**Hand-over: guide robot for airport customs halls**

I visited a systems house that equips customs halls. It wants a free-standing robot that drives up to travellers, answers their questions and leads them to the right desk. It loads its own guidance software, and its technicians service the robots on site. It expects to take 100 a year.

The robot is a friendly officer with a cap, 1.6 m tall. The head turns at least 50° each way and nods at least 8° up and down. It speaks, prints tickets on 80 mm paper, and has a touch screen of at least 12 inches, all of it below 1.2 m for wheelchair users.

**Size and mass:** at most 650 mm wide and deep, and at most 75 kg.

**Driving:** at least 1 m/s on smooth indoor floors, some freshly mopped. It crosses 10 mm door sills. From full speed it stops within 1 m, also if power fails.

**Power:** 8 hours at a mean draw of 85 W. The halls already have docks for 25.6 V batteries, giving 8 A. Two sprung pins stand 20 mm out of the dock, 38 mm apart and 70 mm above the floor, with an infrared beacon between them. A full charge may take 6 hours.

**The public:**
- It must not tip when pushed sideways with 70 N at 1.1 m.
- A child will stand on its foot (300 N), and people will press the screen with 50 N.
- Any gap that changes as the head moves must stay under 4 mm or over 25 mm, because of fingers.
- Staff walking behind it must be able to stop all motion by hand, and to wheel a stopped robot away.

**Service:** the battery must be exchangeable with the robot standing.

---

## What the hall asks of it

Tall, narrow and pushed by the public: that sets the base. A push of 70 N at 1.1 m is 77 N m. I design for 60 kg (589 N), so weight belongs low: a steel chassis plate with the battery on it.

Eight hours at 85 W is 680 Wh. A 25.6 V, 30 Ah pack holds 768 Wh. With a tenth kept back it runs 691 / 85 = 8.1 h.

## Keeping the drive wheels down at a sill

Two hub motors on a 380 mm track steer by speed difference. Four castors keep the tall body upright.

| Base | At a 10 mm sill | Verdict |
|---|---|---|
| All six wheels rigid | Front castors up 10 mm; the axle lies 250 mm ahead of the rear contacts on a 368 mm base, so the tyres hang 10 × 250 / 368 = 6.8 mm clear | No drive |
| Drive wheels on springs | Tyres reach the floor, but grip depends on the spring setting and falls as the wheel drops | Second choice |
| Drive wheel and front castor on one rocker per side, rear castors rigid | The robot's weight presses the tyres down | Chosen |

Each rocker turns on an 8 mm shoulder bolt in bronze bushes, between rubber buffers at -4.5° and +1°. The castors are 75 mm. Apart from the wheels, the lowest points are the skirt's screw heads, 14 mm above the floor.

## Stopping without diving

The tyres are 130 mm across. At 176 rpm they give 1.2 m/s. Each motor gives 4 N m rated and 10 N m peak, and has a spring-applied 4 N m brake that closes without power.

- Brake force: 2 × 4 / 0.065 = 123 N, or 2.05 m/s² on 60 kg.
- With 0.1 s of reaction: 0.12 + 1.2² / (2 × 2.05) = 0.47 m on a dry floor, if the tyres find a friction of about 0.6.

Braking pitches the body forward about the rocker pivots. These therefore lie 66 mm ahead of the axle and 72 mm high. I estimate that the rear castors lift only at 2.75 m/s². The price is grip: about 36 % of the weight rests on the tyres going forward. At a friction of 0.3 that gives 0.3 × 0.36 × 589 = 64 N, and 0.8 m to stop. Two range sensors watch the floor 0.89 m ahead of the castors, which covers it with only 0.09 m left. If the wet floor proves slipperier, top speed must drop to 1 m/s, which at the same friction stops in 0.57 m.

## A frame that stands without its shells

Load-bearing shells would save a frame, but the robot could not stand open for service. I use a welded lower frame of 25 × 25 × 3 tube, then four 30 × 30 aluminium masts up to the neck plate. A 70 N push puts 17.5 N of shear on each post. Over the 359 mm between decks that is 17.5 × 359 / 2 = 3.1 N m, under 2 MPa in bending, where S235 yields at 235.

A child's foot must not load the cover. Under each toe a rubber pad on a 6 mm aluminium plate leads the load through two posts to the chassis. With the foot at the pad's front edge, 300 N × 94 mm on the 95 mm wide section at the screws gives 50 MPa, against a yield strength of about 240. The same load tips the body forward with 300 × 0.108 = 32 N m, against an estimated 57 N m before it dips.

## Skins for a hundred a year

The body shells are over a metre tall. Injection moulds of that size make no sense for 100 pieces, and hand-laid fibreglass needs finishing on each one. Vacuum-formed ABS suits the number. It asks for one even wall, draft, and openings routed afterwards, so body, head and cap each split into a front and a rear half.

| Pieces | Material | Process |
|---|---|---|
| Body, base, head and cap shells | ABS, 3 to 4 mm | Vacuum formed, routed, painted |
| Face window | Opal acrylic | Vacuum formed |
| Collar, screen surround, cap band, badge | PETG | Printed, painted |
| Chassis plate, castor brackets | S355, 8 mm | Laser-cut, drilled, zinc plated |
| Lower frame | S235 | Cut, welded, powder coated |
| Rockers, pivot and castor blocks, pitch fork | 6061-T6 | Milled |
| Bulkhead, screen cradle, printer shelf | DC01 | Laser-cut, bent, zinc plated |
| Trays, head yoke, crown plate | 5052-H32 | Laser-cut; bent where needed |
| Neck shaft, pitch pins | Stainless 303 | Turned |
| Yaw wheel and pinion | Free-cutting steel, brass | Turned, hobbed |

## A head that nods without a finger trap

The head's lower rim lies about 115 mm ahead of the nodding axis. At 10° it moves 115 × sin 10° = 20 mm, so a plain gap at the neck would open and close by that much. A bellows would crease and show. Instead a bowl closes the head from below. It turns with the head but does not nod, and it has the form that the rim sweeps, so their gap stays near 2 mm.

**Turning.** A head of 4 kg and 130 mm radius has about 0.034 kg m². Reaching 60°/s in 0.2 s takes 0.18 N m. The gearmotor gives 0.6 N m at 33 rpm; 20 : 60 teeth make that 1.8 N m before losses, and 66°/s. Two 25 × 37 × 7 bearings carry the shaft. The wheel sits on a tolerance ring that slips at 4 N m when someone forces the head. Switches trip at 62° and posts stop it at 67°.

**Nodding.** With 4 kg placed 100 mm above the axis, a 10° tilt needs 4 × 9.81 × 0.1 × sin 10° = 0.68 N m. The servo is rated at 1 N m and peaks at 2.9. Pins stop the head at 11°.

## Senses, supply and cables

Bought: hub motors and driver, castors, battery, two computers, 13.3 inch monitor, printer, lidar, sonars, gearmotor and servo. The power board and the controller board are made to order.

The lidar looks out through a 31 mm slot across the front. Cliff sensors look down, and a rubber safety edge runs round the base. Brass dock contacts, 22 mm wide and 38 mm apart, lie 7 mm behind that edge, so the dock's 20 mm pins reach them first.

The harness climbs between two upright trays, cooled by two fans. Two leads of 3 and 4 mm pass the neck's 15 mm bore, with slack below for the twist. The front shell has one plug.

## Building it, and opening it again

1. Chassis plate, rockers, wheels, castors and toe supports.
2. Skirt, safety edge and dock contacts.
3. Lower frame, then the battery from the front.
4. Lidar, masts, trays, electronics, bulkhead, printer and screen.
5. Neck, built on the bench.
6. Base covers, front shell, rear shell and side panels.
7. Head and cap.

To exchange the battery, a technician peels off the grey sleeves and removes the side panels, front shell and front base cover. The battery then slides 20 mm forward off its studs, lifts 25 mm and comes out, with 2 mm to spare between the lidar shelf's screw tips above and the cliff sensors below. That is 16 screws. I accept it because the robot charges at the dock and the battery is rarely changed. The screws behind the safety edge are countersunk so that the battery clears them: button heads would stand 1.7 mm above the sensors and leave barely 0.3 mm.

## Check against the brief

| Target | Verdict |
|---|---|
| 1.6 m tall; 650 mm wide and deep | Met: 1,600; about 590 over the speaker rings, about 570 deep. The base asked for below takes the full 650 |
| 75 kg | 60 kg by design; adding up the parts points nearer 65 before cables. The base asked for below takes it to the full 75, with the safety scanner and the larger battery counted in. To be weighed |
| 100 a year | Met: no piece needs an injection mould |
| 1 m/s | Met: 1.2 |
| Stop within 1 m | 0.47 m dry, or 0.56 m at the 75 kg asked for below, and 0.8 m wet by calculation; to be tested |
| 10 mm sill | To be tested: slowly, at about 0.3 m/s; from rest it needs good grip. On a mopped floor it will stall there, as a 75 mm castor takes a push of 0.93 times its load and the tyres give 64 N: it must back off and take a run |
| 8 h at 85 W; 6 h charge | Met with a new battery, barely: 8.1 h; once it has lost 2 % of its capacity it falls short. To last until worn to 80 % it must have 680 / (0.9 × 0.8 × 25.6) = 37 Ah, charged in 4.6 h; its room is to be worked out. Charge met: 30 Ah / 8 A = 3.8 h with the robot switched off. Left on at 85 W, 37 Ah would take 37 / (8 - 3.3) = 7.9 h, a miss: at the dock it must draw no more than (8 - 37 / 6) × 25.6 = 47 W |
| Existing docks | Met in position; docking to be tested |
| 70 N at 1.1 m | Estimate 77 N with the castors trailing, but about 69 N, a miss, when they point inward; to be tested on the base asked for below |
| 300 N on a toe | Met over the pad: 50 MPa in the plate. The toe's tip, ahead of the pad, is to be tested |
| 50 N on the screen | About 52 N m at its upper edge, against an estimated 100 to tip with the castors swung forward; a press at the screen's corner is to be tested |
| Screen, tickets, speech | Met: 13.3 inch, upper edge at 1,047 mm; 80 mm paper from a slit at 775 mm; two 10 W loudspeakers at 646 mm, to be tried in a noisy hall |
| Head 50° and 8° | Met: 60° and 10° |
| Finger gaps | Missed: 2 mm at the bowl, but rim to collar closes to an estimated 16 mm with the head turned 60° and fully nodded; 25 mm when straight. Neck and bowl must grow and the cap shrink by as much, which is to be worked out |
| Stop by hand; wheel away | Met for the wheels: stop button on the back at 1,040 mm, with a brake release below it that must be held in and needs some charge left. The head loses power too, but may sink to its 11° stop, a miss: springs must balance it, with 4 × 9.81 × 0.1 × sin 11° = 0.75 N m there |
| Battery exchange, standing | To be tested: long, and with hardly any room to lift the battery out: 2 mm to spare. If it catches, the low deck and lidar shelf must go up |

Two more weak spots remain. A push of 120 N at 1.5 m overturns the robot; the base must be both wider and heavier: at 75 kg the tipping line has to lie 120 × 1.5 / 736 = 0.245 m from the centre, against 0.13 m now with the castors inward. Castors need room to swing, so 650 mm bring their line to only about 0.23 m; fixed feet round the base's edge, 0.31 m out and 14 mm above the floor, must catch the robot instead. It leans 4.5° onto them, which with the centre of gravity an estimated 0.45 m up leaves 0.31 - 0.45 × sin 4.5° = 0.275 m, or 736 × 0.275 / 1.5 = 135 N; to be tested with a sudden shove, and over a sill. The safety edge stands just 3 mm proud and cannot stop the robot within its stroke, so lidar and sonars must slow it before it touches anyone. The lidar must therefore be a safety-rated scanner that stops the wheels by itself; its room and draw are to be worked out.

The model that follows shows none of these changes yet. All of them hold up its release.

design.py (build123d, millimetres) builds the pieces and their assembly, and ends with product, the parts list, where each made piece names the folder of its shop programs. Its other words: bodies: what moves as one, the first standing still; joins: how the copies of a body hold; joints: a tree, each at 0 in the pose drawn; stops: copies that meet at the end of a range; couples: gears, screws, belts and cables; rolls: how it runs on the floor; cables: drawn only; order: each copy with the way it comes from, and how far; show: about six seconds of the product at work; along: threaded on before the wire is fixed; yearly: how many are made in a year; spec: the ratings, loads, sizes and flows of such a product; drives: what moves each axis. Part 1 of 5:

FILE: design.py
"""Airport guide robot: a two-wheel base, a steel and aluminium frame under formed ABS shells, and a head that turns and nods."""

import math
from bisect import bisect
from functools import cache
from itertools import accumulate

from build123d import *


ADD, CUT, KEEP = Mode.ADD, Mode.SUBTRACT, Mode.INTERSECT
FRONT, REAR, SIDES = -1, 1, (1, -1)  # the robot faces -y; its left side is +x
UP, DOWN, AHEAD, BACK = (0, 0, 1), (0, 0, -1), (0, -1, 0), (0, 1, 0)
CLEAR = {3: 3.4, 4: 4.5, 5: 5.5, 6: 6.6, 8: 9, 10: 11}  # ISO 273 medium
CLINCH = {3: (4.2, 6.3, 1.5), 4: (5.4, 7.9, 2), 5: (6.4, 8.7, 2)}  # self-clinching nuts: hole, body, height
RIVET_NUT = (6, 11)  # M4: hole, length
GLUE, PAINT, COUNTERSINK = 0.1, 0.2, {3: 6.9, 4: 9.2, 5: 11.4}

# ------------------------------------------------------------------ outer form
# Rows: height, half width, depth to the front, depth to the back, fullness in front and behind (2 is an ellipse), y of the parting.
BODY = (
    (95, 150, 130, 130, 2.4, 2.4, 0),
    (150, 189, 165, 165, 2.45, 2.4, 0),
    (225, 226, 197, 197, 2.55, 2.5, 0),
    (300, 253, 220, 218, 2.6, 2.55, 0),
    (400, 273, 238, 235, 2.7, 2.6, 0),
    (520, 279, 245, 242, 2.7, 2.6, 0),
    (650, 276, 242, 238, 2.7, 2.55, 0),
    (780, 267, 230, 226, 2.8, 2.5, 0),
    (880, 254, 212, 209, 2.95, 2.45, 0),
    (970, 236, 188, 188, 3.15, 2.4, 0),
    (1050, 210, 160, 162, 3.25, 2.35, 0),
    (1110, 179, 130, 134, 2.9, 2.25, 0),
    (1160, 138, 100, 105, 2.45, 2.1, 0),
    (1190, 101, 78, 82, 2.15, 2.0, 0),
    (1208, 70, 60, 62, 2.0, 2.0, 0),
)
HEAD = (
    (1202, 22, 20, 20, 2.0, 2.0, 0),
    (1204, 50, 44, 44, 2.0, 2.0, 0),
    (1207, 78, 66, 66, 2.1, 2.1, 0),
    (1214, 104, 89, 89, 2.2, 2.2, 0),
    (1229, 127, 118, 118, 2.3, 2.3, 0),
    (1254, 143, 140, 139, 2.4, 2.35, 0),
    (1286, 147, 147, 145, 2.4, 2.3, 0),
    (1320, 143, 142, 139, 2.35, 2.25, 0),
    (1348, 129, 127, 128, 2.25, 2.15, 0),
    (1368, 113, 109, 115, 2.05, 2.05, 0),
    (1386, 109, 103, 111, 2.0, 2.0, 0),
    (1408, 108, 102, 110, 2.0, 2.0, 0),
    (1440, 108, 102, 110, 2.0, 2.0, 0),
)
CAP = (
    (1400, 117, 119, 121, 2.0, 2.0, 12),
    (1440, 121, 125, 123, 2.05, 2.05, 12),
    (1480, 122, 128, 123, 2.1, 2.1, 12),
    (1520, 118, 125, 120, 2.1, 2.1, 12),
    (1555, 108, 112, 110, 2.1, 2.1, 12),
    (1582, 85, 87, 87, 2.1, 2.1, 12),
    (1596, 49, 49, 49, 2.0, 2.0, 12),
    (1600, 8, 8, 8, 2.0, 2.0, 12),
)
DRAFT = 1.6  # each half leans in from the parting
BODY_WALL, HEAD_WALL, BASE_WALL, ARM_WALL, SEAM = 4, 3, 3, 2.5, 1
BODY_FOOT, BODY_TOP, HEAD_FOOT, HEAD_TOP = 145, 1192, 1230, 1422  # under the head's rim the neck bowl carries on its form
TONGUE = ((0, 132), (16, 136), (34, 142), (52, BODY_FOOT))  # the front shell dips between the feet

# The base in plan: degrees from the front, radius, width of its rounded shoulder.
BASE_PLAN = ((0, 205, 120), (8, 226, 125), (15, 263, 115), (22, 294, 88), (30, 312, 62), (40, 316, 52), (50, 304, 53), (60, 284, 61), (75, 261, 75), (90, 252, 85),
             (105, 250, 92), (120, 256, 102), (135, 276, 118), (150, 298, 136), (165, 295, 140), (180, 287, 132))  # heels
BASE_LOW, BASE_WAIST, BASE_TOP, STRIP_Z, STRIP_T, SKIRT_R = 17, 35, 144, 41, 10, 10
STRIP_INSETS, STRIP_GAP, COVER_SEAM = (-3, 9), 1, 0.6  # neither skirt nor cover touches the safety edge
SKIRT_TOP, COVER_FOOT = STRIP_Z - STRIP_GAP, STRIP_Z + STRIP_T + STRIP_GAP
BASE_OPENING = (248, 232, -6)  # width, depth, y of the middle
TOE_X, TOE_Z, TOE_PORT, TOE_PORT_D = (88, 152), 24, (97, 33), 7
TOE_GAP = 0.3  # at each end of the window, for the paint and a filling glue
TOE_HOLE, TOE_HOLE_D = (112, 58), 4

# Side panel: height, y of its middle, half width, share of the width that is flat.
ARM = ((530, -28, 98, 0.72), (646, -28, 98, 0.72), (760, -17, 81, 0.55), (900, -6, 68, 0.38), (1030, -2, 57, 0.3), (1140, 0, 50, 0.25))
HAND_Z, HAND_Y, HAND_R = ARM[1][:3]
HAND_X, HAND_TURN, SHOULDER_Z, ARM_TOP, ARM_RISE, ARM_GAP = 283, 5, 1040, 1112, 11, 0.6
SLEEVE_Z, SLEEVE_T, SLEEVE_SHARE = (752, 1025), 1, 0.93
RING_D, GRILLE_D, HAND_HOLE, RING_T, GRILLE_PITCH = 138, 121, 108, 3, 7.5

SCREEN_AT, SCREEN_LEAN, SCREEN_OPENING, MONITOR = (0, -146, 960), 17, (322, 182), (328, 188, 32)
SCREEN_WINDOW = (338, 860, 1060)  # width, lower and upper edge
SURROUND_GAP, SURROUND_FLANGE = 1, (348, 218, 50)  # the flange lies behind the shell: width, height, corner radius
HATCH_W, HATCH_Z, HATCH_GAP, SWING_GAP, HATCH_OPENS = 160, (646, 842), 1, 6, 90  # it is hinged at the top, and pulled open by its slit
HINGE_Y, HINGE_Z, HINGE_PIN, MAGNET, MAGNET_GAP = -208, 832, 3, (6, 2), 1  # the magnets hold about 2 N
SLIT, SLIT_Z, LAMP_Z, LAMP_HOLE, CATCH_Z = (120, 5), 775, 635, 5.1, 653
SLOT_Z, SLOT_BACK, LINER_T, LINER_WALL = (220, 251), -44.5, 3, 12
SONAR_Z, SONAR_PITCH, SONAR_D, SONAR_SEAT = 519, 29, 16, 20
REAR_SONARS = ((SONAR_Z, 140), (560, 180), (SONAR_Z, -140))  # height, turn
TIE = ((13, 1189), (8, 1177), (20, 1093), (0, 1072))
TIE_T, TIE_EYES = 1.5, ((1149, 10), (1096, 18))  # height, diameter of the hole
COLLAR_T, COLLAR_TIP, COLLAR_GAP, COLLAR_SLOPE = 3, (38, 1176), 21, 0.06
COLLAR_FRONT, COLLAR_BORE, COLLAR_SPIGOT = -77, 40, (86, 66, 2)  # the spigot stiffens it inside the shells
FACE, FACE_FULL, EYE_AT, EYE_D, EYE_T = (196, 1236, 1341), 2.4, (38, 1293), 24, 4  # the face: width, lower and upper edge
FACE_PANE, FACE_T = (212, 1233.5, 1349), 2  # the window laps behind the head's wall
BAND_Z, PEAK_LOW, PEAK_REACH, CAP_SEAM = (1409, 1423), 1376, 124, 0.15
LENS_Z, LENS_D, BADGE_Z, BADGE = 1459, 25, 1507, (36, 48)
DOOR, DOOR_Z, DOOR_LAP, DOOR_T = (260, 250), 370, 20, 3
BUTTONS = ((1040, 180), (640, 168), (640, -168), (985, 180))  # stop button, main switch, charging socket, brake release: height, turn
PANEL_HOLE = 22.5  # IEC 60947-5-1, D22
VENT, VENT_PITCH, VENT_COUNT, VENT_Z, DOOR_VENT_Z = (150, 7), 16, 5, 880, 280

# ------------------------------------------------------------------ chassis
PLATE_Z, PLATE_T, PLATE_INSET = BASE_LOW + BASE_WALL, 8, 12
PLATE_TOP = PLATE_Z + PLATE_T
WHEEL_D, WHEEL_W, TRACK = 130, 42, 380  # the largest hub motor that the feet cover
AXLE_Y, AXLE_Z, AXLE_D, AXLE_FLATS = -40, WHEEL_D / 2, 16, 13
BRAKE, BRAKE_BELL = (64, 16), (70, 18)  # diameter, length
CLAMP, CLAMP_R, CLAMP_X, CLAMP_HOLES, CLAMP_LOW, CLAMP_TOP = (26, 56), 3, 140, (14, 28), 44, 86
AXLE_BLOCK_H, AXLE_CAP_H, AXLE_GROOVE = AXLE_Z - 0.5 - CLAMP_LOW, CLAMP_TOP - AXLE_Z - 0.5, (AXLE_D + 0.1, AXLE_FLATS / 2 - 0.5)
CASTOR_D, CASTOR_W, CASTOR_H, CASTOR_TRAIL, CASTOR_STEM, CASTOR_WELL = 75, 25, 100, 24, 25, 130
CASTOR_REACH, CASTOR_BRACKET_T, CASTOR_HOLES = 90, 8, (14, 26)  # the reach runs from the bracket's seat to the stem
REAR_CASTOR, REAR_CASTOR_TURN = (102, 186), -145
BLOCK, BLOCK_HOLES, BLOCK_THREAD = 40, (18, 26), 16  # pivot and castor blocks are screwed to the plate from below
TOE_PLATE_T, TOE_PAD, TOE_POST_D, TOE_POST_AT = 6, (64, 30, 8), 18, (45, 62)  # pad: diameter, hole, thickness; the posts stand behind the castor
ROCKER_ARM, ROCKER_STOP, ROCKER_TAIL, ROCKER_RANGE = 52, 94, 108, (-4.5, 1)  # from the castor bracket's seat back to the axle, the stop and the end
PIVOT_AHEAD, ROCKER_NOSE = 14, 23  # from that seat forward; the pivot lies high and well ahead, so that the body stays on its rear castors when the wheels brake
ROCKER_HOLE, ROCKER_HOLE_Y = 15, ROCKER_STOP - ROCKER_ARM + 1  # round the stop post; the tail swings forward as it sinks
BUFFER = (22, 10.2, 3)  # diameter, hole, thickness
PIVOT_Z, PIVOT_D, PIVOT_W, PIVOT_NOSE, PIVOT_BUSH = 72, 8, 39.8, 11, (10, 10, 15, 1)  # bush: diameter, length, and those of its flange
PIVOT_FOOT, PIVOT_GAP = 12, CLAMP[0] + 2 * PIVOT_BUSH[3] + 0.2
PIVOT_DOWEL, PIVOT_DOWELS, DOWEL_HOLES = (4, 16), ((0, 15), (0, -15)), (3.98, 4.02)  # tight in the block, a slip fit in the plate: they set the wheel's toe within 0.1 degrees
DOWEL_PROUD, DIAMOND = PLATE_T - 1, (3.97, 1.2, 60)  # the front pin's head is a diamond: diameter, width of its lands, angle between its flats
CARRIER_W, CARRIER_T, CARRIER_INSET, CARRIER_TURNS = 18, 8, 19, (12, 56, 95, 126, 168)  # the safety edge's carrier; inset and turns of its screws
CARRIER_Z = STRIP_Z + STRIP_T - CARRIER_T
CARRIER_WELL = CASTOR_WELL + 4  # the front castor swings forward as it rises
BATTERY, BATTERY_Y, BATTERY_FOOT, BATTERY_HOLES, BATTERY_LIFT = (166, 205, 138), -8, (150, 253, 3), (120, 232), 25
BATTERY_SOCKET, BATTERY_SOCKET_Y, BATTERY_PLUG = (20, 8), -72, (34, 30, 14)
DOCK_W, DOCK_Y, DOCK_Z, DOCK_SCREW_AT = 76, (222, 256, 280), (54, 80), (30, 229)  # the contacts lie 7 behind the safety edge; the dock's pins are sprung
CONTACT, CONTACT_X, CONTACT_SCREW_AT, CONTACT_THREAD = (22, 26, 3), 19, (5.5, 19), 10  # width, length of each leg, thickness
LUG_AT, LUG, NUT_POCKET, LEAD_D, CLIP_T = 18, (9, 20, 1), (10, 6), 4, 3  # ring lug: diameter, length from its hole, thickness
BEACON_D, BEACON_THREAD = 10, 22
CLIFF_OUTLET_AT, CLIFF_TURN = (0, 8, 26), 39  # each cliff sensor's lead leaves at its side, so that the battery passes over it
RANGE_AT, RANGE_DIP, RANGE_D = (135, -66, 264), 15, 12  # the range sensors look out through the lidar slot, at the floor 890 ahead of the castors
RANGE_WINDOW = (66, RANGE_D + 2, 41)  # length, width, and how far its middle lies ahead of the sensor
DOCK_NOTCH = (DOCK_W / 2 + 1.5, DOCK_Z[1] + CONTACT[2] + 4.5)

# ------------------------------------------------------------------ frame
TUBE, TUBE_WALL, POST_X, POST_Y = 25, 3, 102, (-20, 75)
FOOT_T, FOOT_W, FOOT_Y, FOOT_HOLES = 8, 34, (-66, 96), (-52, 28)
DECK_T, DECK_W, LOW_DECK_Z, TOP_DECK_Z = 4, 240, 193, 556
COVER_SCREWS = {FRONT: ((135, -56), (142, -14)), REAR: ((142, 14), (98, 118))}
TRAY_T, TRAY_SCREW_Z, LINER_SCREW_Z = 2, (280, 525), 235
LIDAR_Y, LIDAR_BASE, LIDAR_HEAD, SHELF_T = -143, (70, 24), (54, 25), 3
SHELF_Z = LOW_DECK_Z + DECK_T
SHELF_SCREWS = ((-40, -98), (40, -98), (0, -62))
PROFILE, MAST_X, MAST_Y, MAST_SCREW_Z = 30, 70, (-45, 70), (610, 780, 1020)
DUCT_Z, PORT_Z = 371, 522  # slots in the trays
FAN, FAN_T, FAN_HOLES, FAN_AT = 60, 15, 50, (34, 12)
COMPUTER, COMPUTER_AT = (112, 180, 45), (62, 400)
# Where each plug stands on its board, from the middle.
POWER_PLUGS = {"battery": (-18, -37), "switch": (-42, -37), "wheels": (-42, 37), "converter": (-8, 34), "printer": (10, 34), "stop": (26, 36), "left brake": (43, 36), "right brake": (43, 26),
               "socket": (44, -39), "dock": (44, -24), "controller": (60, 10), "release": (56, 27)}
CONTROL_PLUGS = {"yaw": (44, 36), "limits": (26, 36), "encoder": (8, 36), "pitch": (-9, 36), "stop": (-24, 36), "supply": (-42, 36), "CAN": (54, 14), "fans": (54, 0), "lamp": (54, -14),
                 "left floor": (6, -36), "right floor": (24, -36), "sonar": (-54, -12), "rear sonar": (-54, -24), "range": (-14, -36), "battery": (42, -36), "tail": (14, -26), "power": (52, -26)}
REGULATOR, REGULATOR_Z, SHELL_SOCKET_AT, SHELL_PLUG = (64, 44, 22), 606, (102, 28), (15, 36)
DRIVER, DRIVER_AT, CONVERTER, CONVERTER_AT, FUSE, FUSE_AT = (122, 97, 31), (-58, 445), (74, 74, 32), (72, 445), (46, 20, 20), (-30, 228)
BOARD, BOARD_HOLES, BOARD_AT, STANDOFF = (130, 90, 1.6), (118, 78), (72, 300), 8
TAB_INSET, PAD_T, WASHER_T, SHELL_SCREW_Y = 12, 8, 2, 20
BOSS, BOSS_GROOVE = (22, 14), (11, 4.8, 6)  # diameter, length; the groove's diameter, start and width
WAIST_ARM, WAIST_SLOT, WAIST_PAD = (60, 3), 12.5, 26
CHEST_TABS = ((HAND_Z, -66, 36, -52), (815, -14, 40, 26), (965, -14, 40, 26))  # height; lower edge, upper edge and shell screws from there
STAY, STAY_Z, STAY_X, STAY_FOOT = (25, 2), (625, 826, 972), 199, 12  # width and thickness; heights; the screw in the arm; from each screw to its bend and its end
WAIST_TAB, BOSS_Y, SPACER_Y, SPEAKER, SPEAKER_HOLES = (330, -28, 40), 16, -14, 53, 43
SHELL_HOLE, SPACER_HOLE, SPEAKER_HOLE, SKIRT_HOLE = 6.6, 12, 44, 13
CRADLE_W, CRADLE_HALF, VESA, FLANGE_SCREW_X = 104, 55, 75, 38
PRINTER, PRINTER_Y, PRINTER_Z, PRINTER_HOLES = (120, 128, 110), -136, 690, (90, 80)

# ------------------------------------------------------------------ neck and head
NECK_Z, NECK_T = 1130, 6
NECK_TOP = NECK_Z + NECK_T
BEARING_6805, BEARING_F6801, PITCH_SEAT = (25, 37, 7), (12, 21, 5), 20.99
HOUSING_D, HOUSING_H, SPIGOT_D, HOUSING_PCD, HOUSING_THREAD, BEARING_SPAN, RETAINER_T = 55, 42, 35, 46, 12, 26, 3
HOUSING_Z = NECK_Z - HOUSING_H
UPPER_BEARING_Z = HOUSING_Z + BEARING_6805[2] + BEARING_SPAN
SHAFT_BORE, SHAFT_COLLAR, SHAFT_TOP_D, FLAT_DEPTH = 15, 28.5, 22, 1
MODULE, WHEEL_TEETH, PINION_TEETH, BACKLASH, GEAR_Z, GEAR_W, GEAR_HUB = 1, 60, 20, 0.08, 1142, 8, (36, 2)
GEAR_CENTRES = MODULE * (WHEEL_TEETH + PINION_TEETH) / 2
SLIP_RING, STOP_COLLAR, NUT_SPACER_H = (26.5, GEAR_W + GEAR_HUB[1]), (40, 14), 5
FINGER_Z = GEAR_Z + SLIP_RING[1] + STOP_COLLAR[1] / 2
GROMMET_AT = (34, 66)
MOTOR_D, MOTOR_OFFSET, MOTOR_PCD, PINION_H = 37, 7, 31, 19
YAW, PITCH, ENCODER_Z, ENCODER_T, BRACKET_T, SERVO_BRACKET_T = 60, 10, 1167, 1.5, 2, 3
FINGER, STOP_POST, STOP_R, SWITCH_R, SWITCH_GAP = (8, 50), (14, 29), 56, 40, 1  # finger and post: diameter, length
TRIPS_AT, STOPS_AT = YAW + 2, YAW + 7
PITCH_Z, FORK_Z, FORK, FORK_BASE, CHEEK = 1280, 1228, (116, 34, 68), 12, 8
YOKE_T, YOKE_X, YOKE_W, PIN_PCD, CROWN_Z, CROWN_T = 4, 61, 44, 23, 1396, 2
SERVO, SERVO_X, SERVO_Y, SERVO_HOLES, SERVO_EAR, SERVO_EAR_T = (40, 20, 38), 36, 10, (48, 10), 28, 2.5
SERVO_GROMMET = (5, 7, 1.2)  # waist, flange, thickness of the flange
PITCH_STOP, PITCH_STOP_PIN, PITCH_STOP_R = PITCH + 1, (4, 16), 19
BOWL_Z, BOWL_GAP, BOWL_DRAFT, BOWL_SCREW_X, BOWL_HUB_D, BOWL_BORE, BOWL_KEY_HOLE = (1198.5, 1254), 2, 4, 23, 58, 30, 5
BOWL_FLOOR_R, BOWL_TUCK_R, BOWL_BLEND = 80, 210, 10  # the flat floor, the ball that rises from it, and the blend above that
CROWN_TABS, BAND_TABS, CROWN_SCREW_Z = (25, -25, 65, -65, 115, -115), (155, -155), 1415
DISPLAY, DISPLAY_Y, DISPLAY_HOLES, CAMERA_Y, BRACKET_SCREWS = (165, 70, 12), -79, (50, 44), -70, (14, -55)
HEAD_SOCKETS = (34, 10, 8)
MIC_D, MIC_PCD, MIC_PORT, MIC_Z, MIC_GASKET_T = 62, 48, 3, 1592, 5


# ================================================================== curves and skins
def curve(xs, ys):
    """The natural cubic spline through the values ys at xs."""
    steps = [b - a for a, b in zip(xs, xs[1:])]
    rates = [(b - a) / h for a, b, h in zip(ys, ys[1:], steps)]
    lean, bend = [0], [0]
    for i in range(1, len(steps)):
        pivot = 2 * (steps[i - 1] + steps[i]) - steps[i - 1] * lean[-1]
        bend.append((6 * (rates[i] - rates[i - 1]) - steps[i - 1] * bend[-1]) / pivot)
        lean.append(steps[i] / pivot)
    bend.append(0)
    for i in range(len(steps) - 1, 0, -1):
        bend[i] -= lean[i] * bend[i + 1]

    def value(x):
        i = min(max(bisect(xs, x) - 1, 0), len(steps) - 1)
        h, t = steps[i], x - xs[i]
        return ys[i] + t * (rates[i] - h * (2 * bend[i] + bend[i + 1]) / 6) + t * t * bend[i] / 2 + t**3 * (bend[i + 1] - bend[i]) / (6 * h)

    return value


def root(rising, low, high):
    """Where a rising function passes through zero."""
    for _ in range(32):
        middle = (low + high) / 2
        low, high = (middle, high) if rising(middle) < 0 else (low, middle)
    return low


def sin(degrees):
    return math.sin(math.radians(degrees))


def cos(degrees):
    return math.cos(math.radians(degrees))


def tan(degrees):
    return math.tan(math.radians(degrees))


def polar(radius, turn, z=0):
    """A point so many degrees from the front, toward +x."""
    return Vector(radius * sin(turn), -radius * cos(turn), z)


def aim(at, way, across=None):
    """A place whose z axis points that way."""
    return Plane(origin=at, x_dir=across, z_dir=way).location


def axis_of(place):
    return Plane(place).z_dir


@cache
def columns(rows):
    """Each column of the rows as a smooth function of the way up the outline, from 0 to 1."""
    run = [0, *accumulate(math.dist(a[:2], b[:2]) for a, b in zip(rows, rows[1:]))]
    return [curve([s / run[-1] for s in run], column) for column in zip(*rows)]


@cache
def way_up(rows, z):
    return root(lambda s: columns(rows)[0](s) - z, 0, 1)


@cache
def surface(rows, side):
    """The skin of these rows, with the draft of its front or its rear half, or with none (0)."""

    def point(s, turn):
        z, half, front, back, full_front, full_back, parting = (column(s) for column in columns(rows))
        depth, full = (front, full_front) if cos(turn) > 0 else (back, full_back)
        radius = (abs(sin(turn) / half) ** full + abs(cos(turn) / depth) ** full) ** (-1 / full)
        x, y = radius * sin(turn), -radius * cos(turn)
        return Vector(x * (1 - side * y * tan(DRAFT) / half), y + parting, z)

    return point


def outward(point, s, turn):
    return (point(s, turn + 0.2) - point(s, turn - 0.2)).cross(point(s + 0.001, turn) - point(s - 0.001, turn)).normalized()


def lofted(point, inset, count, around):
    """The solid inside a surface, or inside one that lies inset behind it."""
    rings = []
    for i in range(count):
        s = i / (count - 1)
        ring = [point(s, turn) - outward(point, s, turn) * inset for turn in (97.5 + 360 * k / around for k in range(around))]
        if i in (0, count - 1):
            level = sum(p.Z for p in ring) / around
            ring = [Vector(p.X, p.Y, level) for p in ring]
        rings.append(Wire([Edge.make_spline(ring, periodic=True, parameters=list(range(around + 1)))]))
    return Solid.make_loft(rings)


@cache
def skin(rows, side, inset=0):
    return lofted(surface(rows, side), inset, *{BODY: (40, 48), HEAD: (30, 36), CAP: (20, 24)}[rows])


def spot(rows, z, turn):
    """A place on the skin, with z pointing out of it."""
    point, s = surface(rows, FRONT if cos(turn) > 0 else REAR), way_up(rows, z)
    way = outward(point, s, turn)
    return aim(point(s, turn), way, Vector(UP).cross(way))


def face_spot(rows, x, z, side=FRONT):
    turn = root(lambda t: surface(rows, side)(way_up(rows, z), t if side == FRONT else 180 - t).X - x, -89, 89)
    return spot(rows, z, turn if side == FRONT else 180 - turn)


def side_x(y, z):
    """The body's left flank."""
    _, half, front, back, full_front, full_back, _ = (column(way_up(BODY, z)) for column in columns(BODY))
    depth, full = (front, full_front) if y < 0 else (back, full_back)
    return (half - abs(y) * tan(DRAFT)) * (1 - abs(y / depth) ** full) ** (1 / full)


def flank(z, side):
    """A place on the seam at this height: z points out, y runs up the slope."""
    slope = side_x(0, z - 0.5) - side_x(0, z + 0.5)
    return aim((side * side_x(0, z), 0, z), (side, 0, slope), (0, side, 0))


ALL_ROUND = BASE_PLAN + tuple((360 - turn, *sizes) for turn, *sizes in BASE_PLAN[-2::-1])
plan_radius, plan_shoulder = (curve([-row[0] for row in ALL_ROUND[:0:-1]] + [row[0] for row in ALL_ROUND], [row[k] for row in ALL_ROUND[:0:-1] + ALL_ROUND]) for k in (1, 2))


def plan_point(turn, inset=0, z=0):
    rim = lambda t: polar(plan_radius((t + 180) % 360 - 180), t, z)
    return rim(turn) - (rim(turn + 0.1) - rim(turn - 0.1)).cross(Vector(UP)).normalized() * inset


def cover_point(s, turn):
    turn = (turn + 180) % 360 - 180
    return polar(plan_radius(turn) - plan_shoulder(turn) * (1 - cos(90 * s)), turn, BASE_WAIST + (BASE_TOP - BASE_WAIST) * sin(90 * s))


def skirt_point(s, turn):
    """From the floor round the corner, then up a wall with 4 degrees of draft."""
    corner, run = math.radians(86) * SKIRT_R, s * 42
    angle, wall = math.degrees(min(run, corner) / SKIRT_R), max(run - corner, 0)
    return plan_point(turn, SKIRT_R + 1 - SKIRT_R * sin(angle) - wall * sin(4), BASE_LOW + SKIRT_R * (1 - cos(angle)) + wall * cos(4))


@cache
def cover_skin(inset=0):
    return lofted(cover_point, inset, 12, 96)


@cache
def skirt_skin(inset=0):
    return lofted(skirt_point, inset, 13, 96)


arm_columns = [curve([row[0] for row in ARM], column) for column in list(zip(*ARM))[1:]]


def arm_end(z):
    return max(0, (HAND_Z - z) / HAND_R, (z - SHOULDER_Z) / (ARM_TOP - SHOULDER_Z))


def arm_x(y, z):
    """The inside of the side panel, which swells from the flank and is flat at the hand."""
    middle, half, flat = (column(z) for column in arm_columns)
    edge = max(0, (math.hypot((y - middle) / half, arm_end(z)) - flat) / (1 - flat))
    swell = 1 - edge**2 if edge < 1 else 2 * math.tanh(1 - edge)
    wrist = min(max((z - HAND_Z - RING_D / 2) / 85, 0), 1)
    wrist = wrist * wrist * (3 - 2 * wrist)
    hand = HAND_X + tan(HAND_TURN) * (y - HAND_Y)
    sleeve = side_x(0, z) + ARM_RISE * math.hypot(1, side_x(0, z + 0.5) - side_x(0, z - 0.5))
    body = side_x(y, z) + ARM_GAP
    return body + (hand + (sleeve - hand) * wrist - body) * swell


@cache
def arm_skin(outset=0):
    rings = []
    for z in range(ARM[0][0] + 5, ARM[-1][0] - 10, 10):
        middle, half, _ = (column(z) for column in arm_columns)
        ys = [middle + half * 1.14 * (k - 12) / 12 for k in range(25)]
        line = [Vector(arm_x(y, z) + outset * math.hypot(1, arm_x(y + 0.5, z) - arm_x(y - 0.5, z), arm_x(y, z + 0.5) - arm_x(y, z - 0.5)), y, z) for y in ys]
        back = [line[-1], Vector(125, ys[-1] + 15, z), Vector(125, ys[0] - 15, z), line[0]]
        rings.append(Wire([Edge.make_spline(line, parameters=list(range(25))), *(Edge.make_line(a, b) for a, b in zip(back, back[1:]))]))
    return Solid.make_loft(rings)


def arm_edge(z, share):
    return arm_columns[0](z) + share * arm_columns[1](z) * math.sqrt(max(1 - arm_end(z) ** 2, 0)), z


# ================================================================== features
def block(x0, x1, y0, y1, z0, z1, mode=ADD):
    with Locations(((x0 + x1) / 2, (y0 + y1) / 2, (z0 + z1) / 2)):
        Box(abs(x1 - x0), abs(y1 - y0), abs(z1 - z0), mode=mode)


def rod(d, z0, z1, places=((0, 0, 0),), mode=ADD):
    with Locations(*places), Locations((0, 0, (z0 + z1) / 2)):
        Cylinder(d / 2, abs(z1 - z0), mode=mode)


def bore(d, z0, z1, places=((0, 0, 0),)):
    rod(d, z0, z1, places, CUT)


def drilled(d, depth, places, point=None):
    """Blind holes that go in against each place's z and end in the drill's point."""
    point = point or d
    with Locations(*places):
        add(turned([(0, 0), (d / 2, 0), (d / 2, -depth), *([(point / 2, -depth)] if point < d else []), (0, -depth - point / 2 / tan(59))]), mode=CUT)


def tapped(d, depth, places):
    """Blind threads, with the core hole three pitches deeper."""
    pitch = {3: 0.5, 4: 0.7, 5: 0.8, 6: 1, 8: 1.25}[d]
    bore(d, -depth, 0, places)
    drilled(round(d - pitch + 0.01, 1), depth + 3 * pitch, places)


def countersunk(places, through, d=3):
    """For countersunk screws, ISO 10642."""
    with Locations(*places), Locations((0, 0, 1)):
        CounterSinkHole(CLEAR[d] / 2, COUNTERSINK[d] / 2 + 1, through + 1, 90)


def grid(width, height, x=0, y=0):
    return [(x + i * width / 2, y + j * height / 2) for i in SIDES for j in SIDES]


def circle_of(d, count, first=0):
    return [(d / 2 * cos(first + 360 * k / count), d / 2 * sin(first + 360 * k / count)) for k in range(count)]


def turned(profile):
    """A piece of revolution about z, from its (radius, z) outline."""
    with BuildPart() as piece:
        with BuildSketch(Plane.XZ):
            Polygon(*profile, align=None)
        revolve(axis=Axis.Z)
    return piece.part


def ring(outer, inner, length, edge=0.3):
    """The outline of a tube with chamfered ends."""
    a, b = inner / 2, outer / 2
    return [(a + edge, 0), (b - edge, 0), (b, edge), (b, length - edge), (b - edge, length), (a + edge, length), (a, length - edge), (a, edge)]


def bent(line, thickness, width, plane=Plane.XZ):
    """A strip whose middle runs along this line, bent with an inner radius of one thickness."""
    points = [Vector(p) for p in line]
    ways = [(b - a).normalized() for a, b in zip(points, points[1:])]
    with BuildPart() as strip:
        with BuildSketch(plane) as section:
            edges, corners = {1: [], -1: []}, []
            for point, before, after in zip(points, ways[:1] + ways, ways + ways[-1:]):
                mitre, turn = Vector(UP).cross(before + after) / (1 + before.dot(after)), before.cross(after).Z
                for side in SIDES:
                    edges[side].append(point + mitre * (side * thickness / 2))
                    if abs(turn) > 0.01:
                        corners.append((edges[side][-1], thickness * (1 if turn * side > 0 else 2)))
            Polygon(*edges[-1], *edges[1][::-1], align=None)
            for corner, radius in corners:
                fillet(section.vertices().sort_by_distance(corner)[0], radius)
        extrude(amount=width / 2, both=True)
    return strip.part


def about(place, part):
    """A piece that was drawn where it sits, in the coordinates of its own place."""
    with BuildPart() as piece:
        add(part.moved(place.inverse()))
    return piece.part


def plan_sketch(inset):
    with BuildSketch() as plan:
        with BuildLine():
            Spline(*[plan_point(180 + 3 * k, inset) for k in range(120)], periodic=True)
        make_face()
    return plan.sketch


def window(x, z, width, height, radius, plane=Plane.XZ):
    with BuildSketch(plane) as opening:
        with Locations((x, z)):
            SlotOverall(width, height) if 2 * radius >= height else RectangleRounded(width, height, radius)
    return opening.sketch


def slot(length, width, plane):
    with BuildSketch(plane) as opening:
        SlotOverall(length, width) if length > width else Circle(width / 2)
    return opening.sketch


def cable_way(name):
    place, length, width, sheet = WAYS[name]
    extrude(slot(length, width, Plane(place)), amount=-sheet, mode=CUT)


def half_shell(rows, side, wall, z0, z1, gap):
    """The front or rear half of a skin, between two heights."""
    parting = rows[0][6]
    with BuildPart() as shell:
        block(-300, 300, parting + side * gap / 2, side * 300, z0, z1)
        add(skin(rows, side), mode=KEEP)
        add(skin(rows, side, wall), mode=CUT)
    return shell.part


def patch(rows, side, outline, outer, inner):
    """What lies inside an outline, seen from the front or the back, between two insets of a skin."""
    with BuildPart() as piece:
        extrude(outline, amount=300, dir=(0, side, 0))
        block(-300, 300, -30, 30, 0, 1700, CUT)
        add(skin(rows, side, outer), mode=KEEP)
        add(skin(rows, side, inner), mode=CUT)
    return piece.part


def spur(teeth, z):
    """Involute teeth of 20 degrees, the first one on +x."""
    pitch = MODULE * teeth / 2
    base, foot, tip = pitch * cos(20), pitch - 1.25 * MODULE, pitch + MODULE
    involute = lambda r: math.degrees(math.tan(a := math.acos(min(base / r, 1))) - a)
    half = lambda r: math.degrees((math.pi * MODULE / 2 - BACKLASH) / 2 / pitch) + involute(pitch) - involute(r)
    at = lambda r, angle: (r * cos(angle), r * sin(angle))
    with BuildSketch(Plane.XY.offset(z)) as wheel:
        with BuildLine():
            for k in range(teeth):
                middle = 360 * k / teeth
                for way in SIDES:
                    ThreePointArc(*[at(r, middle + way * half(r)) for r in (foot, pitch, tip)])
                Line(at(tip, middle - half(tip)), at(tip, middle + half(tip)))
                Line(at(foot, middle + half(foot)), at(foot, middle + 360 / teeth - half(foot)))
        make_face()
    return wheel.sketch


# ================================================================== places
def on_plate(points, z=PLATE_TOP):
    return [Location((x, y, z)) for x, y in points]


def both(points):
    return [(side * x, y) for side in SIDES for x, y in points]


def lifted(places, by):
    return [place * Pos(0, 0, by) for place in places]


def flipped(places):
    return [place * Rot(180, 0, 0) for place in places]


def at_each(places, points, z=0):
    return [place * Pos(x, y, z) for place in places for x, y in points]


WHEELS = [aim((side * TRACK / 2, AXLE_Y, AXLE_Z), (side, 0, 0), BACK) for side in SIDES]
CLAMPS = on_plate(both([(CLAMP_X, AXLE_Y)]), CLAMP_LOW)
PIVOT_FEET = at_each(CLAMPS, [(0, -ROCKER_ARM)], PLATE_TOP - CLAMP_LOW)
PIVOTS = at_each(PIVOT_FEET, [(0, -PIVOT_AHEAD)], PIVOT_Z - PLATE_TOP)
PIVOT_ENDS = [aim(pivot.position, (side * way, 0, 0)) for pivot, side in zip(PIVOTS, SIDES) for way in SIDES]  # outer, inner
ROCKER_POSTS = at_each(PIVOT_FEET, [(0, ROCKER_STOP)])
CASTOR_BLOCKS = [place * Rot(0, 0, side * REAR_CASTOR_TURN) * Pos(0, CASTOR_REACH, 0) for place, side in zip(on_plate(both([REAR_CASTOR])), SIDES)]
CASTOR_SEATS = lifted(PIVOT_FEET + CASTOR_BLOCKS, CASTOR_H - PLATE_TOP)
CASTOR_XY = [tuple(stem.position)[:2] for stem in at_each(CASTOR_SEATS, [(0, -CASTOR_REACH)])]
CASTORS = on_plate(CASTOR_XY, 0)
TOE_POST_H = BASE_TOP - BASE_WALL - TOE_PAD[2] - TOE_PLATE_T - PLATE_TOP
TOE_POSTS, TOE_SEATS = at_each(CASTORS[:2], both([TOE_POST_AT]), PLATE_TOP), lifted(CASTORS[:2], PLATE_TOP + TOE_POST_H)
BLOCK_SCREWS = lifted(at_each(PIVOT_FEET + CASTOR_BLOCKS, grid(*BLOCK_HOLES)) + TOE_POSTS, -PLATE_T)
CARRIER_HOLES = [tuple(plan_point(turn, CARRIER_INSET))[:2] for turn in CARRIER_TURNS]
BATTERY_SCREWS, BATTERY_STUDS = (both([(BATTERY_HOLES[0] / 2, BATTERY_Y + end * BATTERY_HOLES[1] / 2)]) for end in (FRONT, REAR))
BATTERY_PLUG_PLACE = Location((0, BATTERY_Y + BATTERY_SOCKET_Y, PLATE_TOP + BATTERY[2]))
FRAME_SCREWS = both([(POST_X, y) for y in FOOT_HOLES])
SKIRT_SCREWS = both([(22, -165), (84, -238), (220, -118), (205, 55), (176, 150), (50, 250)])
DOCK_SCREWS = both([DOCK_SCREW_AT])
CLIFF_SENSORS = [*both([(50, -190)]), (0, 198)]
CLIFF_PLACES = [place * Rot(0, 0, turn) for place, turn in zip(on_plate(CLIFF_SENSORS, PLATE_Z), (-CLIFF_TURN, CLIFF_TURN, 180))]
CLIFF_OUTLET = aim(CLIFF_OUTLET_AT, AHEAD)
SKIRT_HOLES = on_plate(FRAME_SCREWS + CLIFF_SENSORS, PLATE_Z) + BLOCK_SCREWS
RANGE_FEET = on_plate(both([RANGE_AT[:2]]), SLOT_Z[1] + LINER_T)
RANGE_AIM = aim((0, 0, RANGE_AT[2] - SLOT_Z[1] - LINER_T), (0, -cos(RANGE_DIP), -sin(RANGE_DIP)), (1, 0, 0))
BEACON = aim((0, DOCK_Y[2], sum(DOCK_Z) / 2), BACK)
CONTACTS = on_plate(both([(CONTACT_X, DOCK_Y[2])]), DOCK_Z[1])
CONTACT_HOLES = [aim((side * CONTACT_SCREW_AT[0], CONTACT[2], -CONTACT_SCREW_AT[1]), BACK) for side in SIDES]
CONTACT_SCREWS = [contact * hole for contact in CONTACTS for hole in CONTACT_HOLES]
LUG_NUTS = at_each(CONTACTS, [(0, -LUG_AT)])
LEAD_Z = DOCK_Z[1] + CONTACT[2] + LUG[2] / 2
LEAD_CLIPS = [place * Rot(0, 0, turn) for place, turn in zip(on_plate(DOCK_SCREWS, DOCK_Z[1]), (180, 0))]
TOE_PORTS, TOE_HOLES = ([aim(plan_point(side * root(lambda t: plan_point(t).X - x, 5, 35), 0.6, z), AHEAD) for side in SIDES] for x, z in (TOE_PORT, TOE_HOLE))

POSTS = [Location((side * POST_X, y, PLATE_TOP + FOOT_T), (0, 0, turn)) for y, turn in zip(POST_Y, (0, 180)) for side in SIDES]
MASTS = on_plate(both([(MAST_X, y) for y in MAST_Y]), TOP_DECK_Z + DECK_T)
FANS = on_plate(both([FAN_AT]), TOP_DECK_Z + DECK_T)
FAN_SCREWS = ((FAN_HOLES / 2, FAN_HOLES / 2), (-FAN_HOLES / 2, -FAN_HOLES / 2))
LIDAR_SCREWS = circle_of(52, 3, 90)
LINER_INSERTS = flipped(on_plate(both([(POST_X, LINER_SCREW_Z)]), 0))
# The faces of the three upright sheets, each with z pointing away from its posts.
FRONT_TRAY = aim((0, POST_Y[0] - TUBE / 2 - TRAY_T, 0), AHEAD, (1, 0, 0))
REAR_TRAY = aim((0, POST_Y[1] + TUBE / 2 + TRAY_T, 0), BACK, (-1, 0, 0))
BULKHEAD_Y = MAST_Y[0] - PROFILE / 2 - TRAY_T
BULKHEAD = aim((0, BULKHEAD_Y, 0), AHEAD, (1, 0, 0))
TRAY_SCREWS = both([(POST_X, z) for z in TRAY_SCREW_Z])
MAST_SCREWS = both([(MAST_X, z) for z in MAST_SCREW_Z])
STAYS = [Pos(0, 0, z) * Rot(0, turn, 0) for turn in (0, 180) for z in STAY_Z]
STAY_ENDS = [aim((STAY_X, BULKHEAD_Y + TRAY_T, 0), BACK), aim((MAST_X + PROFILE / 2, MAST_Y[1], 0), (1, 0, 0), BACK)]
STAY_TIPS, STAY_ROOTS = ([stay * end for stay in STAYS] for end in STAY_ENDS)
COMPUTERS = at_each([FRONT_TRAY], both([COMPUTER_AT]))
COMPUTER_SCREWS = grid(36, COMPUTER[1] + 14)
BOARDS = at_each([REAR_TRAY], both([BOARD_AT]), STANDOFF - TRAY_T)
DRIVER_PLACE, CONVERTER_PLACE, FUSE_PLACE = at_each([REAR_TRAY], [(-x, z) for x, z in (DRIVER_AT, CONVERTER_AT, FUSE_AT)])
DRIVER_SCREWS, CONVERTER_SCREWS, FUSE_SCREWS = grid(DRIVER[0] + 14, 70), [(0, side * (CONVERTER[1] / 2 + 7)) for side in SIDES], [(side * (FUSE[0] / 2 + 7), 0) for side in SIDES]
REAR_UNIT_SCREWS = at_each([DRIVER_PLACE], DRIVER_SCREWS) + at_each([CONVERTER_PLACE], CONVERTER_SCREWS) + at_each([FUSE_PLACE], FUSE_SCREWS)
REGULATOR_PLACE, REGULATOR_SCREWS = aim((0, BULKHEAD_Y + TRAY_T, REGULATOR_Z), BACK, (-1, 0, 0)), both([(REGULATOR[0] / 2 + 7, 0)])
SHELL_SOCKET = aim((*SHELL_SOCKET_AT, TOP_DECK_Z), DOWN)


def on_tab(z, side, y, up, inset):
    return flank(z, side) * Pos(side * y, up, -inset)


def on_shell(place):
    """The same place, moved out along its z onto the body's flank."""
    at, way = place.position, axis_of(place)
    return place * Pos(0, 0, root(lambda d: abs(at.X + way.X * d) - side_x(at.Y, at.Z + way.Z * d), -5, 25))


PADS = {half: [on_tab(z, side, half * SHELL_SCREW_Y, up, TAB_INSET) for side in SIDES for z, _, _, up in CHEST_TABS] for half in (FRONT, REAR)}
SHELL_HOLES = {half: [on_shell(place) for place in PADS[half]] for half in (FRONT, REAR)}
SPACERS = [on_tab(z, side, SPACER_Y, 0, TAB_INSET) for side in SIDES for z, *_ in CHEST_TABS[1:]]
SPACER_H = TAB_INSET + ARM_RISE
SPEAKERS = [on_tab(HAND_Z, side, HAND_Y, 0, TAB_INSET) for side in SIDES]
SPEAKER_SCREWS = at_each(SPEAKERS, grid(SPEAKER_HOLES, SPEAKER_HOLES))
BOSSES = {half: [spot(BODY, WAIST_TAB[0], side * (90 + half * math.degrees(BOSS_Y / side_x(0, WAIST_TAB[0])))) * Pos(0, 0, -BODY_WALL - 2 * GLUE) for side in SIDES] for half in (FRONT, REAR)}
WAIST_PADS = [on_tab(WAIST_TAB[0], side, 0, WAIST_PAD, TAB_INSET) for side in SIDES]
SHELL_WASHERS = lifted(SHELL_HOLES[FRONT] + SHELL_HOLES[REAR], -0.3)
HANDS = [aim((side * HAND_X, HAND_Y, HAND_Z), (side * cos(HAND_TURN), -sin(HAND_TURN), 0), UP) * Pos(0, 0, ARM_WALL + GLUE) for side in SIDES]

SCREEN = aim(SCREEN_AT, (0, -cos(SCREEN_LEAN), sin(SCREEN_LEAN)), (1, 0, 0))

CRADLE_WEB = [(SCREEN * Pos(0, way * CRADLE_HALF, -MONITOR[2] - TRAY_T / 2)).position for way in SIDES]
CRADLE_SCREWS = both([(FLANGE_SCREW_X, round(end.Z + way * 15)) for end, way in zip(CRADLE_WEB, SIDES)])
PRINTER_SHELF_SCREWS = both([(FLANGE_SCREW_X, PRINTER_Z - down) for down in (16, 40)])
PRINTER_PLACE = Location((0, PRINTER_Y, PRINTER_Z))
FRONT_SONARS = [spot(BODY, SONAR_Z, SONAR_PITCH * (k - 2.5)) for k in range(6)]
BACK_SONARS = [spot(BODY, *at) for at in REAR_SONARS]
TIE_PLACE, TIE_PORTS = spot(BODY, (TIE[0][1] + TIE[-1][1]) / 2, 0), [spot(BODY, z, 0) for z, _ in TIE_EYES]
LAMP, CATCH = spot(BODY, LAMP_Z, 0), spot(BODY, CATCH_Z, 0) * Pos(0, 0, -BODY_WALL)
BUTTON_PLACES = [spot(BODY, *at) for at in BUTTONS]
PANEL_NUTS = [place * (Rot(180, 0, 0) if outside else Pos(0, 0, -BODY_WALL - 0.3)) for place, outside in zip(BUTTON_PLACES, (False, True, False, False))]
DOOR_SCREWS = [face_spot(BODY, x, z, REAR) for x, z in grid(DOOR[0] + DOOR_LAP, DOOR[1] - 40, 0, DOOR_Z)]
HINGE = aim((0, HINGE_Y, HINGE_Z), (1, 0, 0))

HOUSING_SCREWS, RETAINER_SCREWS = circle_of(HOUSING_PCD, 3, 270), circle_of(HOUSING_PCD, 3, 90)
MOTOR_SCREWS = both([(MOTOR_PCD / 2, GEAR_CENTRES + MOTOR_OFFSET)])
ENCODER_FOOT, ENCODER_SCREWS = both([(9, 78)]), both([(8, GEAR_CENTRES)])
STOP_POSTS = [tuple(polar(STOP_R, side * (STOPS_AT + math.degrees(math.asin((FINGER[0] + STOP_POST[0]) / 2 / STOP_R)))))[:2] for side in SIDES]
LIMIT_SWITCHES = [tuple(polar(SWITCH_R, side * (TRIPS_AT + math.degrees(FINGER[0] / 2 / SWITCH_R))))[:2] for side in SIDES]  # the finger's edge is then over the switch's middle
PITCH_ENDS = [aim((0, 0, PITCH_Z), (side, 0, 0), UP) for side in SIDES]
PIN_SCREWS = circle_of(PIN_PCD, 3)
SERVO_PLACE = aim((SERVO_X, 0, PITCH_Z), (1, 0, 0), BACK)
SERVO_SCREWS, SERVO_FOOT = grid(*SERVO_HOLES, SERVO_Y, 0), [(39, 10), (39, -10)]
YOKE_SCREWS, BOWL_SCREWS = grid(84, 24), both([(BOWL_SCREW_X, 0)])
BOWL_HOLES = flipped(on_plate(BOWL_SCREWS, BOWL_Z[0]))
PITCH_STOPS = [aim((side * FORK[0] / 2, 0, PITCH_Z - FORK_Z - PITCH_STOP_R), (side, 0, 0)) for side in SIDES]  # on the fork
MIC_PLACE, MICROPHONES = Location((0, CAP[0][6], MIC_Z)), circle_of(MIC_PCD, 4, 45)
MIC_PORTS = {half: at_each([MIC_PLACE], [at for at in MICROPHONES if at[1] * half > 0], CAP[-1][0] - MIC_Z) for half in (FRONT, REAR)}
CROWN_SPOTS = {turn: spot(HEAD, CROWN_SCREW_Z, turn) for turn in CROWN_TABS + BAND_TABS}
CROWN_SPOTS = {turn: aim(place.position, (axis_of(place).X, axis_of(place).Y, 0), Plane(place).x_dir) for turn, place in CROWN_SPOTS.items()}
BAND_SEAT, CROWN_INSET = 17, HEAD_WALL + 0.3
DISPLAY_PLACE, CAMERA_PLACE = aim((0, DISPLAY_Y, EYE_AT[1]), AHEAD, (1, 0, 0)), aim((0, CAMERA_Y, LENS_Z), AHEAD, (1, 0, 0))
CAMERA_SCREWS = ((12, 12), (-12, -12))
EYES = [face_spot(HEAD, side * EYE_AT[0], EYE_AT[1]) * Pos(0, 0, -HEAD_WALL - GLUE) for side in SIDES]
LENS = spot(CAP, LENS_Z, 0)

# Sheet is too thin to tap: each of these nuts is pressed into the face that looks away from its screw's head.
TRAY_NUTS = flipped(lifted(at_each(COMPUTERS, COMPUTER_SCREWS) + REAR_UNIT_SCREWS + at_each([REGULATOR_PLACE], REGULATOR_SCREWS), -TRAY_T))
FLANGE_NUTS = at_each([BULKHEAD], CRADLE_SCREWS + PRINTER_SHELF_SCREWS, TRAY_T)
TAB_NUTS = SPEAKER_SCREWS + flipped(lifted(SPACERS, -TRAY_T))
CROWN_NUTS = flipped(lifted(CROWN_SPOTS.values(), -CROWN_INSET - CROWN_T) + on_plate(both([BRACKET_SCREWS]), CROWN_Z - BRACKET_T))
RIVET_NUTS = at_each([FRONT_TRAY, REAR_TRAY], TRAY_SCREWS, -TRAY_T)

# Cable ways through sheet, each lined with rubber: place on the face, length, width, thickness of the sheet.
WAYS = {
    "port": (FRONT_TRAY * Pos(0, PORT_Z, 0), 130, 26, TRAY_T),
    "duct": (REAR_TRAY * Pos(0, DUCT_Z, 0), 170, 28, TRAY_T),
    "low": (REAR_TRAY * Pos(-45, FUSE_AT[1], 0), 70, 26, TRAY_T),
    "deck": (Pos(0, 68, TOP_DECK_Z + DECK_T), 96, 30, DECK_T),
    "cradle": (SCREEN * Pos(0, 0, -MONITOR[2] - TRAY_T) * Rot(180, 0, 0), 40, 40, TRAY_T),
    "neck": (Pos(*GROMMET_AT, NECK_TOP), 12, 12, NECK_T),
    "crown": (Pos(0, 0, CROWN_Z + CROWN_T), 22, 22, CROWN_T + YOKE_T),
}


# ================================================================== chassis
def floor_openings():
    """Wells for the drive wheels and the castors, in the chassis plate and in the skirt."""
    with BuildSketch() as wells:
        with Locations(*both([(TRACK / 2 + 0.5, AXLE_Y)])):
            RectangleRounded(WHEEL_W + 7, WHEEL_D - 2, 6)
        with Locations(*both([((TRACK + WHEEL_W) / 2, AXLE_Y)])):
            RectangleRounded(2 * BRAKE_BELL[1] + 7, BRAKE_BELL[0] + 8, 6)
        with Locations(*CASTOR_XY):
            Circle(CASTOR_WELL / 2)
    return wells.sketch


@cache
def make_chassis_plate():
    """Steel: it carries the wheels on narrow webs between their wells, and keeps the centre of gravity low."""
    with BuildPart() as plate:
        extrude(plan_sketch(PLATE_INSET), amount=PLATE_T, dir=UP)
        extrude(floor_openings(), amount=PLATE_T, mode=CUT)
        m5 = SKIRT_SCREWS + DOCK_SCREWS + both(CARRIER_HOLES)
        m6 = lifted(ROCKER_POSTS, -PLATE_TOP) + BATTERY_SCREWS + BATTERY_STUDS
        for d, places in ((5, m5), (6, m6), (8, FRAME_SCREWS), (12, CLIFF_SENSORS), (CLEAR[6], lifted(BLOCK_SCREWS, -PLATE_Z)), (DOWEL_HOLES[1], at_each(PIVOT_FEET, PIVOT_DOWELS, -PLATE_TOP))):
            bore(d, 0, PLATE_T, places)
    return plate.part


def axle_half(height, ahead, behind, hole):
    """The groove takes half of the axle; the halves stay 1 apart, so that the screws squeeze its flats."""
    with BuildPart() as half:
        with BuildSketch(), Locations((0, (behind - ahead) / 2)):
            RectangleRounded(CLAMP[0], behind + ahead, CLAMP_R)
        extrude(amount=height)
        block(-CLAMP[0], CLAMP[0], -AXLE_GROOVE[0] / 2, AXLE_GROOVE[0] / 2, height - AXLE_GROOVE[1], height, CUT)
        bore(hole, 0, height, grid(*CLAMP_HOLES))
    return half.part


@cache
def make_axle_block():
    """The rocker: the castor's bracket sits on the riser over its pivot, and its tail runs between two buffers."""
    top = CASTOR_H - CLAMP_LOW
    with BuildPart() as rocker:
        add(axle_half(AXLE_BLOCK_H, ROCKER_ARM + ROCKER_NOSE, ROCKER_TAIL - ROCKER_ARM, 6))
        with BuildSketch() as riser, Locations((0, (BLOCK / 2 - ROCKER_NOSE) / 2 - ROCKER_ARM)):
            Rectangle(CLAMP[0], BLOCK / 2 + ROCKER_NOSE)
            fillet(riser.vertices().group_by(Axis.Y)[0], CLAMP_R)
        extrude(amount=top)
        tapped(6, BLOCK_THREAD, on_plate(grid(*CASTOR_HOLES, 0, -ROCKER_ARM), top))
        bore(ROCKER_HOLE, 0, AXLE_BLOCK_H, [(0, ROCKER_HOLE_Y)])
        bore(PIVOT_BUSH[0], -CLAMP[0], CLAMP[0], [aim((0, -ROCKER_ARM - PIVOT_AHEAD, PIVOT_Z - CLAMP_LOW), (1, 0, 0))])
    return rocker.part


@cache
def make_axle_cap():
    return axle_half(AXLE_CAP_H, CLAMP[1] / 2, CLAMP[1] / 2, CLEAR[6])


@cache
def make_castor_bracket():
    with BuildPart() as bracket:
        with BuildSketch() as plan:
            with Locations((0, -CASTOR_REACH / 2)):
                Rectangle(BLOCK, CASTOR_REACH + BLOCK)
            fillet(plan.vertices().group_by(Axis.Y)[0], BLOCK / 2 - 2)
            fillet(plan.vertices().group_by(Axis.Y)[-1], CLAMP_R)
        extrude(amount=CASTOR_BRACKET_T)
        bore(CLEAR[6], 0, CASTOR_BRACKET_T, grid(*CASTOR_HOLES))
        bore(CLEAR[10], 0, CASTOR_BRACKET_T, [(0, -CASTOR_REACH)])
    return bracket.part


@cache
def make_castor_block():
    height = CASTOR_H - PLATE_TOP
    with BuildPart() as pillar:
        with BuildSketch():
            RectangleRounded(BLOCK, BLOCK, CLAMP_R)
        extrude(amount=height)
        tapped(6, BLOCK_THREAD, on_plate(grid(*CASTOR_HOLES), height) + flipped(on_plate(grid(*BLOCK_HOLES), 0)))
    return pillar.part


TOE_POST_ENDS = [Pos(0, 0, TOE_POST_H), Rot(180, 0, 0)]


@cache
def make_toe_post():
    with BuildPart() as post:
        rod(TOE_POST_D, 0, TOE_POST_H)
        tapped(6, BLOCK_THREAD, TOE_POST_ENDS)
    return post.part


@cache
def make_toe_plate():
    """It leads a foot that treads on the toe into the chassis plate, clear of the rocker."""
    (x, y), (d, hole, _), r = TOE_POST_AT, TOE_PAD, TOE_POST_D / 2
    with BuildPart() as plate:
        with BuildSketch() as plan:
            Polygon((-d / 2, -d / 2), (d / 2, -d / 2), (x + r, y - r), (x + r, y + r), (-x - r, y + r), (-x - r, y - r), align=None)
            fillet(plan.vertices().group_by(Axis.Y)[0], d / 2 - 4)
            fillet(plan.vertices().group_by(Axis.Y)[-1], r)
        extrude(amount=TOE_PLATE_T)
        bore(hole, 0, TOE_PLATE_T)
        bore(CLEAR[6], 0, TOE_PLATE_T, both([TOE_POST_AT]))
    return plate.part


@cache
def make_toe_pad():
    return washer(*TOE_PAD)


@cache
def make_pivot_block():
    height = PIVOT_Z - PLATE_TOP
    with BuildPart() as pivot:
        with BuildSketch(), Locations((0, (BLOCK / 2 - ROCKER_NOSE) / 2)):
            RectangleRounded(PIVOT_W, BLOCK / 2 + ROCKER_NOSE, CLAMP_R)
        extrude(amount=height + PIVOT_NOSE)
        block(-PIVOT_GAP / 2, PIVOT_GAP / 2, -ROCKER_NOSE, BLOCK / 2, PIVOT_FOOT, height + PIVOT_NOSE, CUT)
        bore(PIVOT_D, -PIVOT_W, PIVOT_W, [aim((0, -PIVOT_AHEAD, height), (1, 0, 0))])
        bore(6, 0, PIVOT_FOOT, grid(*BLOCK_HOLES))
        bore(DOWEL_HOLES[0], 0, PIVOT_FOOT, PIVOT_DOWELS)
    return pivot.part


# The rocker's tail floats between a buffer on the post's shoulder and one under the cap. Heights of their faces over the plate:
LOW_STOP, HIGH_STOP = (round(PIVOT_Z - PLATE_TOP + (CLAMP_LOW + face - PIVOT_Z) / cos(angle) + (PIVOT_AHEAD + ROCKER_STOP + BUFFER[0] / 2) * tan(angle), 1) for face, angle in zip((0, AXLE_BLOCK_H), ROCKER_RANGE))
POST_SHOULDER, POST_H = LOW_STOP - BUFFER[2], HIGH_STOP + BUFFER[2]
ROCKER_POST = [(3.3, 0), (BUFFER[0] / 2 - 0.5, 0), (BUFFER[0] / 2, 0.5), (BUFFER[0] / 2, POST_SHOULDER), (5, POST_SHOULDER), (5, POST_H - 0.3), (4.7, POST_H), (3.3, POST_H)]
ROCKER_CAP = (BUFFER[0], CLEAR[6], 3)


@cache
def make_rocker_post():
    return turned(ROCKER_POST)


@cache
def make_rocker_cap():
    return washer(*ROCKER_CAP)


@cache
def make_rocker_buffer():
    return washer(*BUFFER)


CARRIER_SPACER = ring(16, CLEAR[5], CARRIER_Z - PLATE_TOP)  # wider than the carrier's countersinks


@cache
def make_carrier_spacer():
    return turned(CARRIER_SPACER)


@cache
def make_edge_carrier():
    """Half of the ring that backs the safety edge, so that a blow squeezes the switch and not its glue. The other half is the same piece turned over, so both faces are countersunk."""
    with BuildPart() as carrier:
        extrude(plan_sketch(STRIP_INSETS[1] + GLUE), amount=CARRIER_T, dir=UP)
        extrude(plan_sketch(STRIP_INSETS[1] + CARRIER_W), amount=CARRIER_T, dir=UP, mode=CUT)
        extrude(floor_openings(), amount=CARRIER_T, mode=CUT)
        bore(CARRIER_WELL, 0, CARRIER_T, CASTOR_XY[:1])
        block(-350, SEAM / 2, -350, 350, 0, CARRIER_T, CUT)
        countersunk(on_plate(CARRIER_HOLES, CARRIER_T) + flipped(on_plate(CARRIER_HOLES, 0)), CARRIER_T, 5)
    return carrier.part


STUD_NECK, STUD_H = (11, BATTERY_FOOT[2] + 0.3), 9
BATTERY_STUD = [(3.3, 0), (STUD_NECK[0] / 2, 0), (STUD_NECK[0] / 2, STUD_NECK[1]), (8.5, STUD_NECK[1]), (9.5, STUD_NECK[1] + 1), (9.5, STUD_H - 0.5), (9, STUD_H), (3.3, STUD_H)]


@cache
def make_battery_stud():
    """The battery's rear foot slides under its head."""
    return turned(BATTERY_STUD)
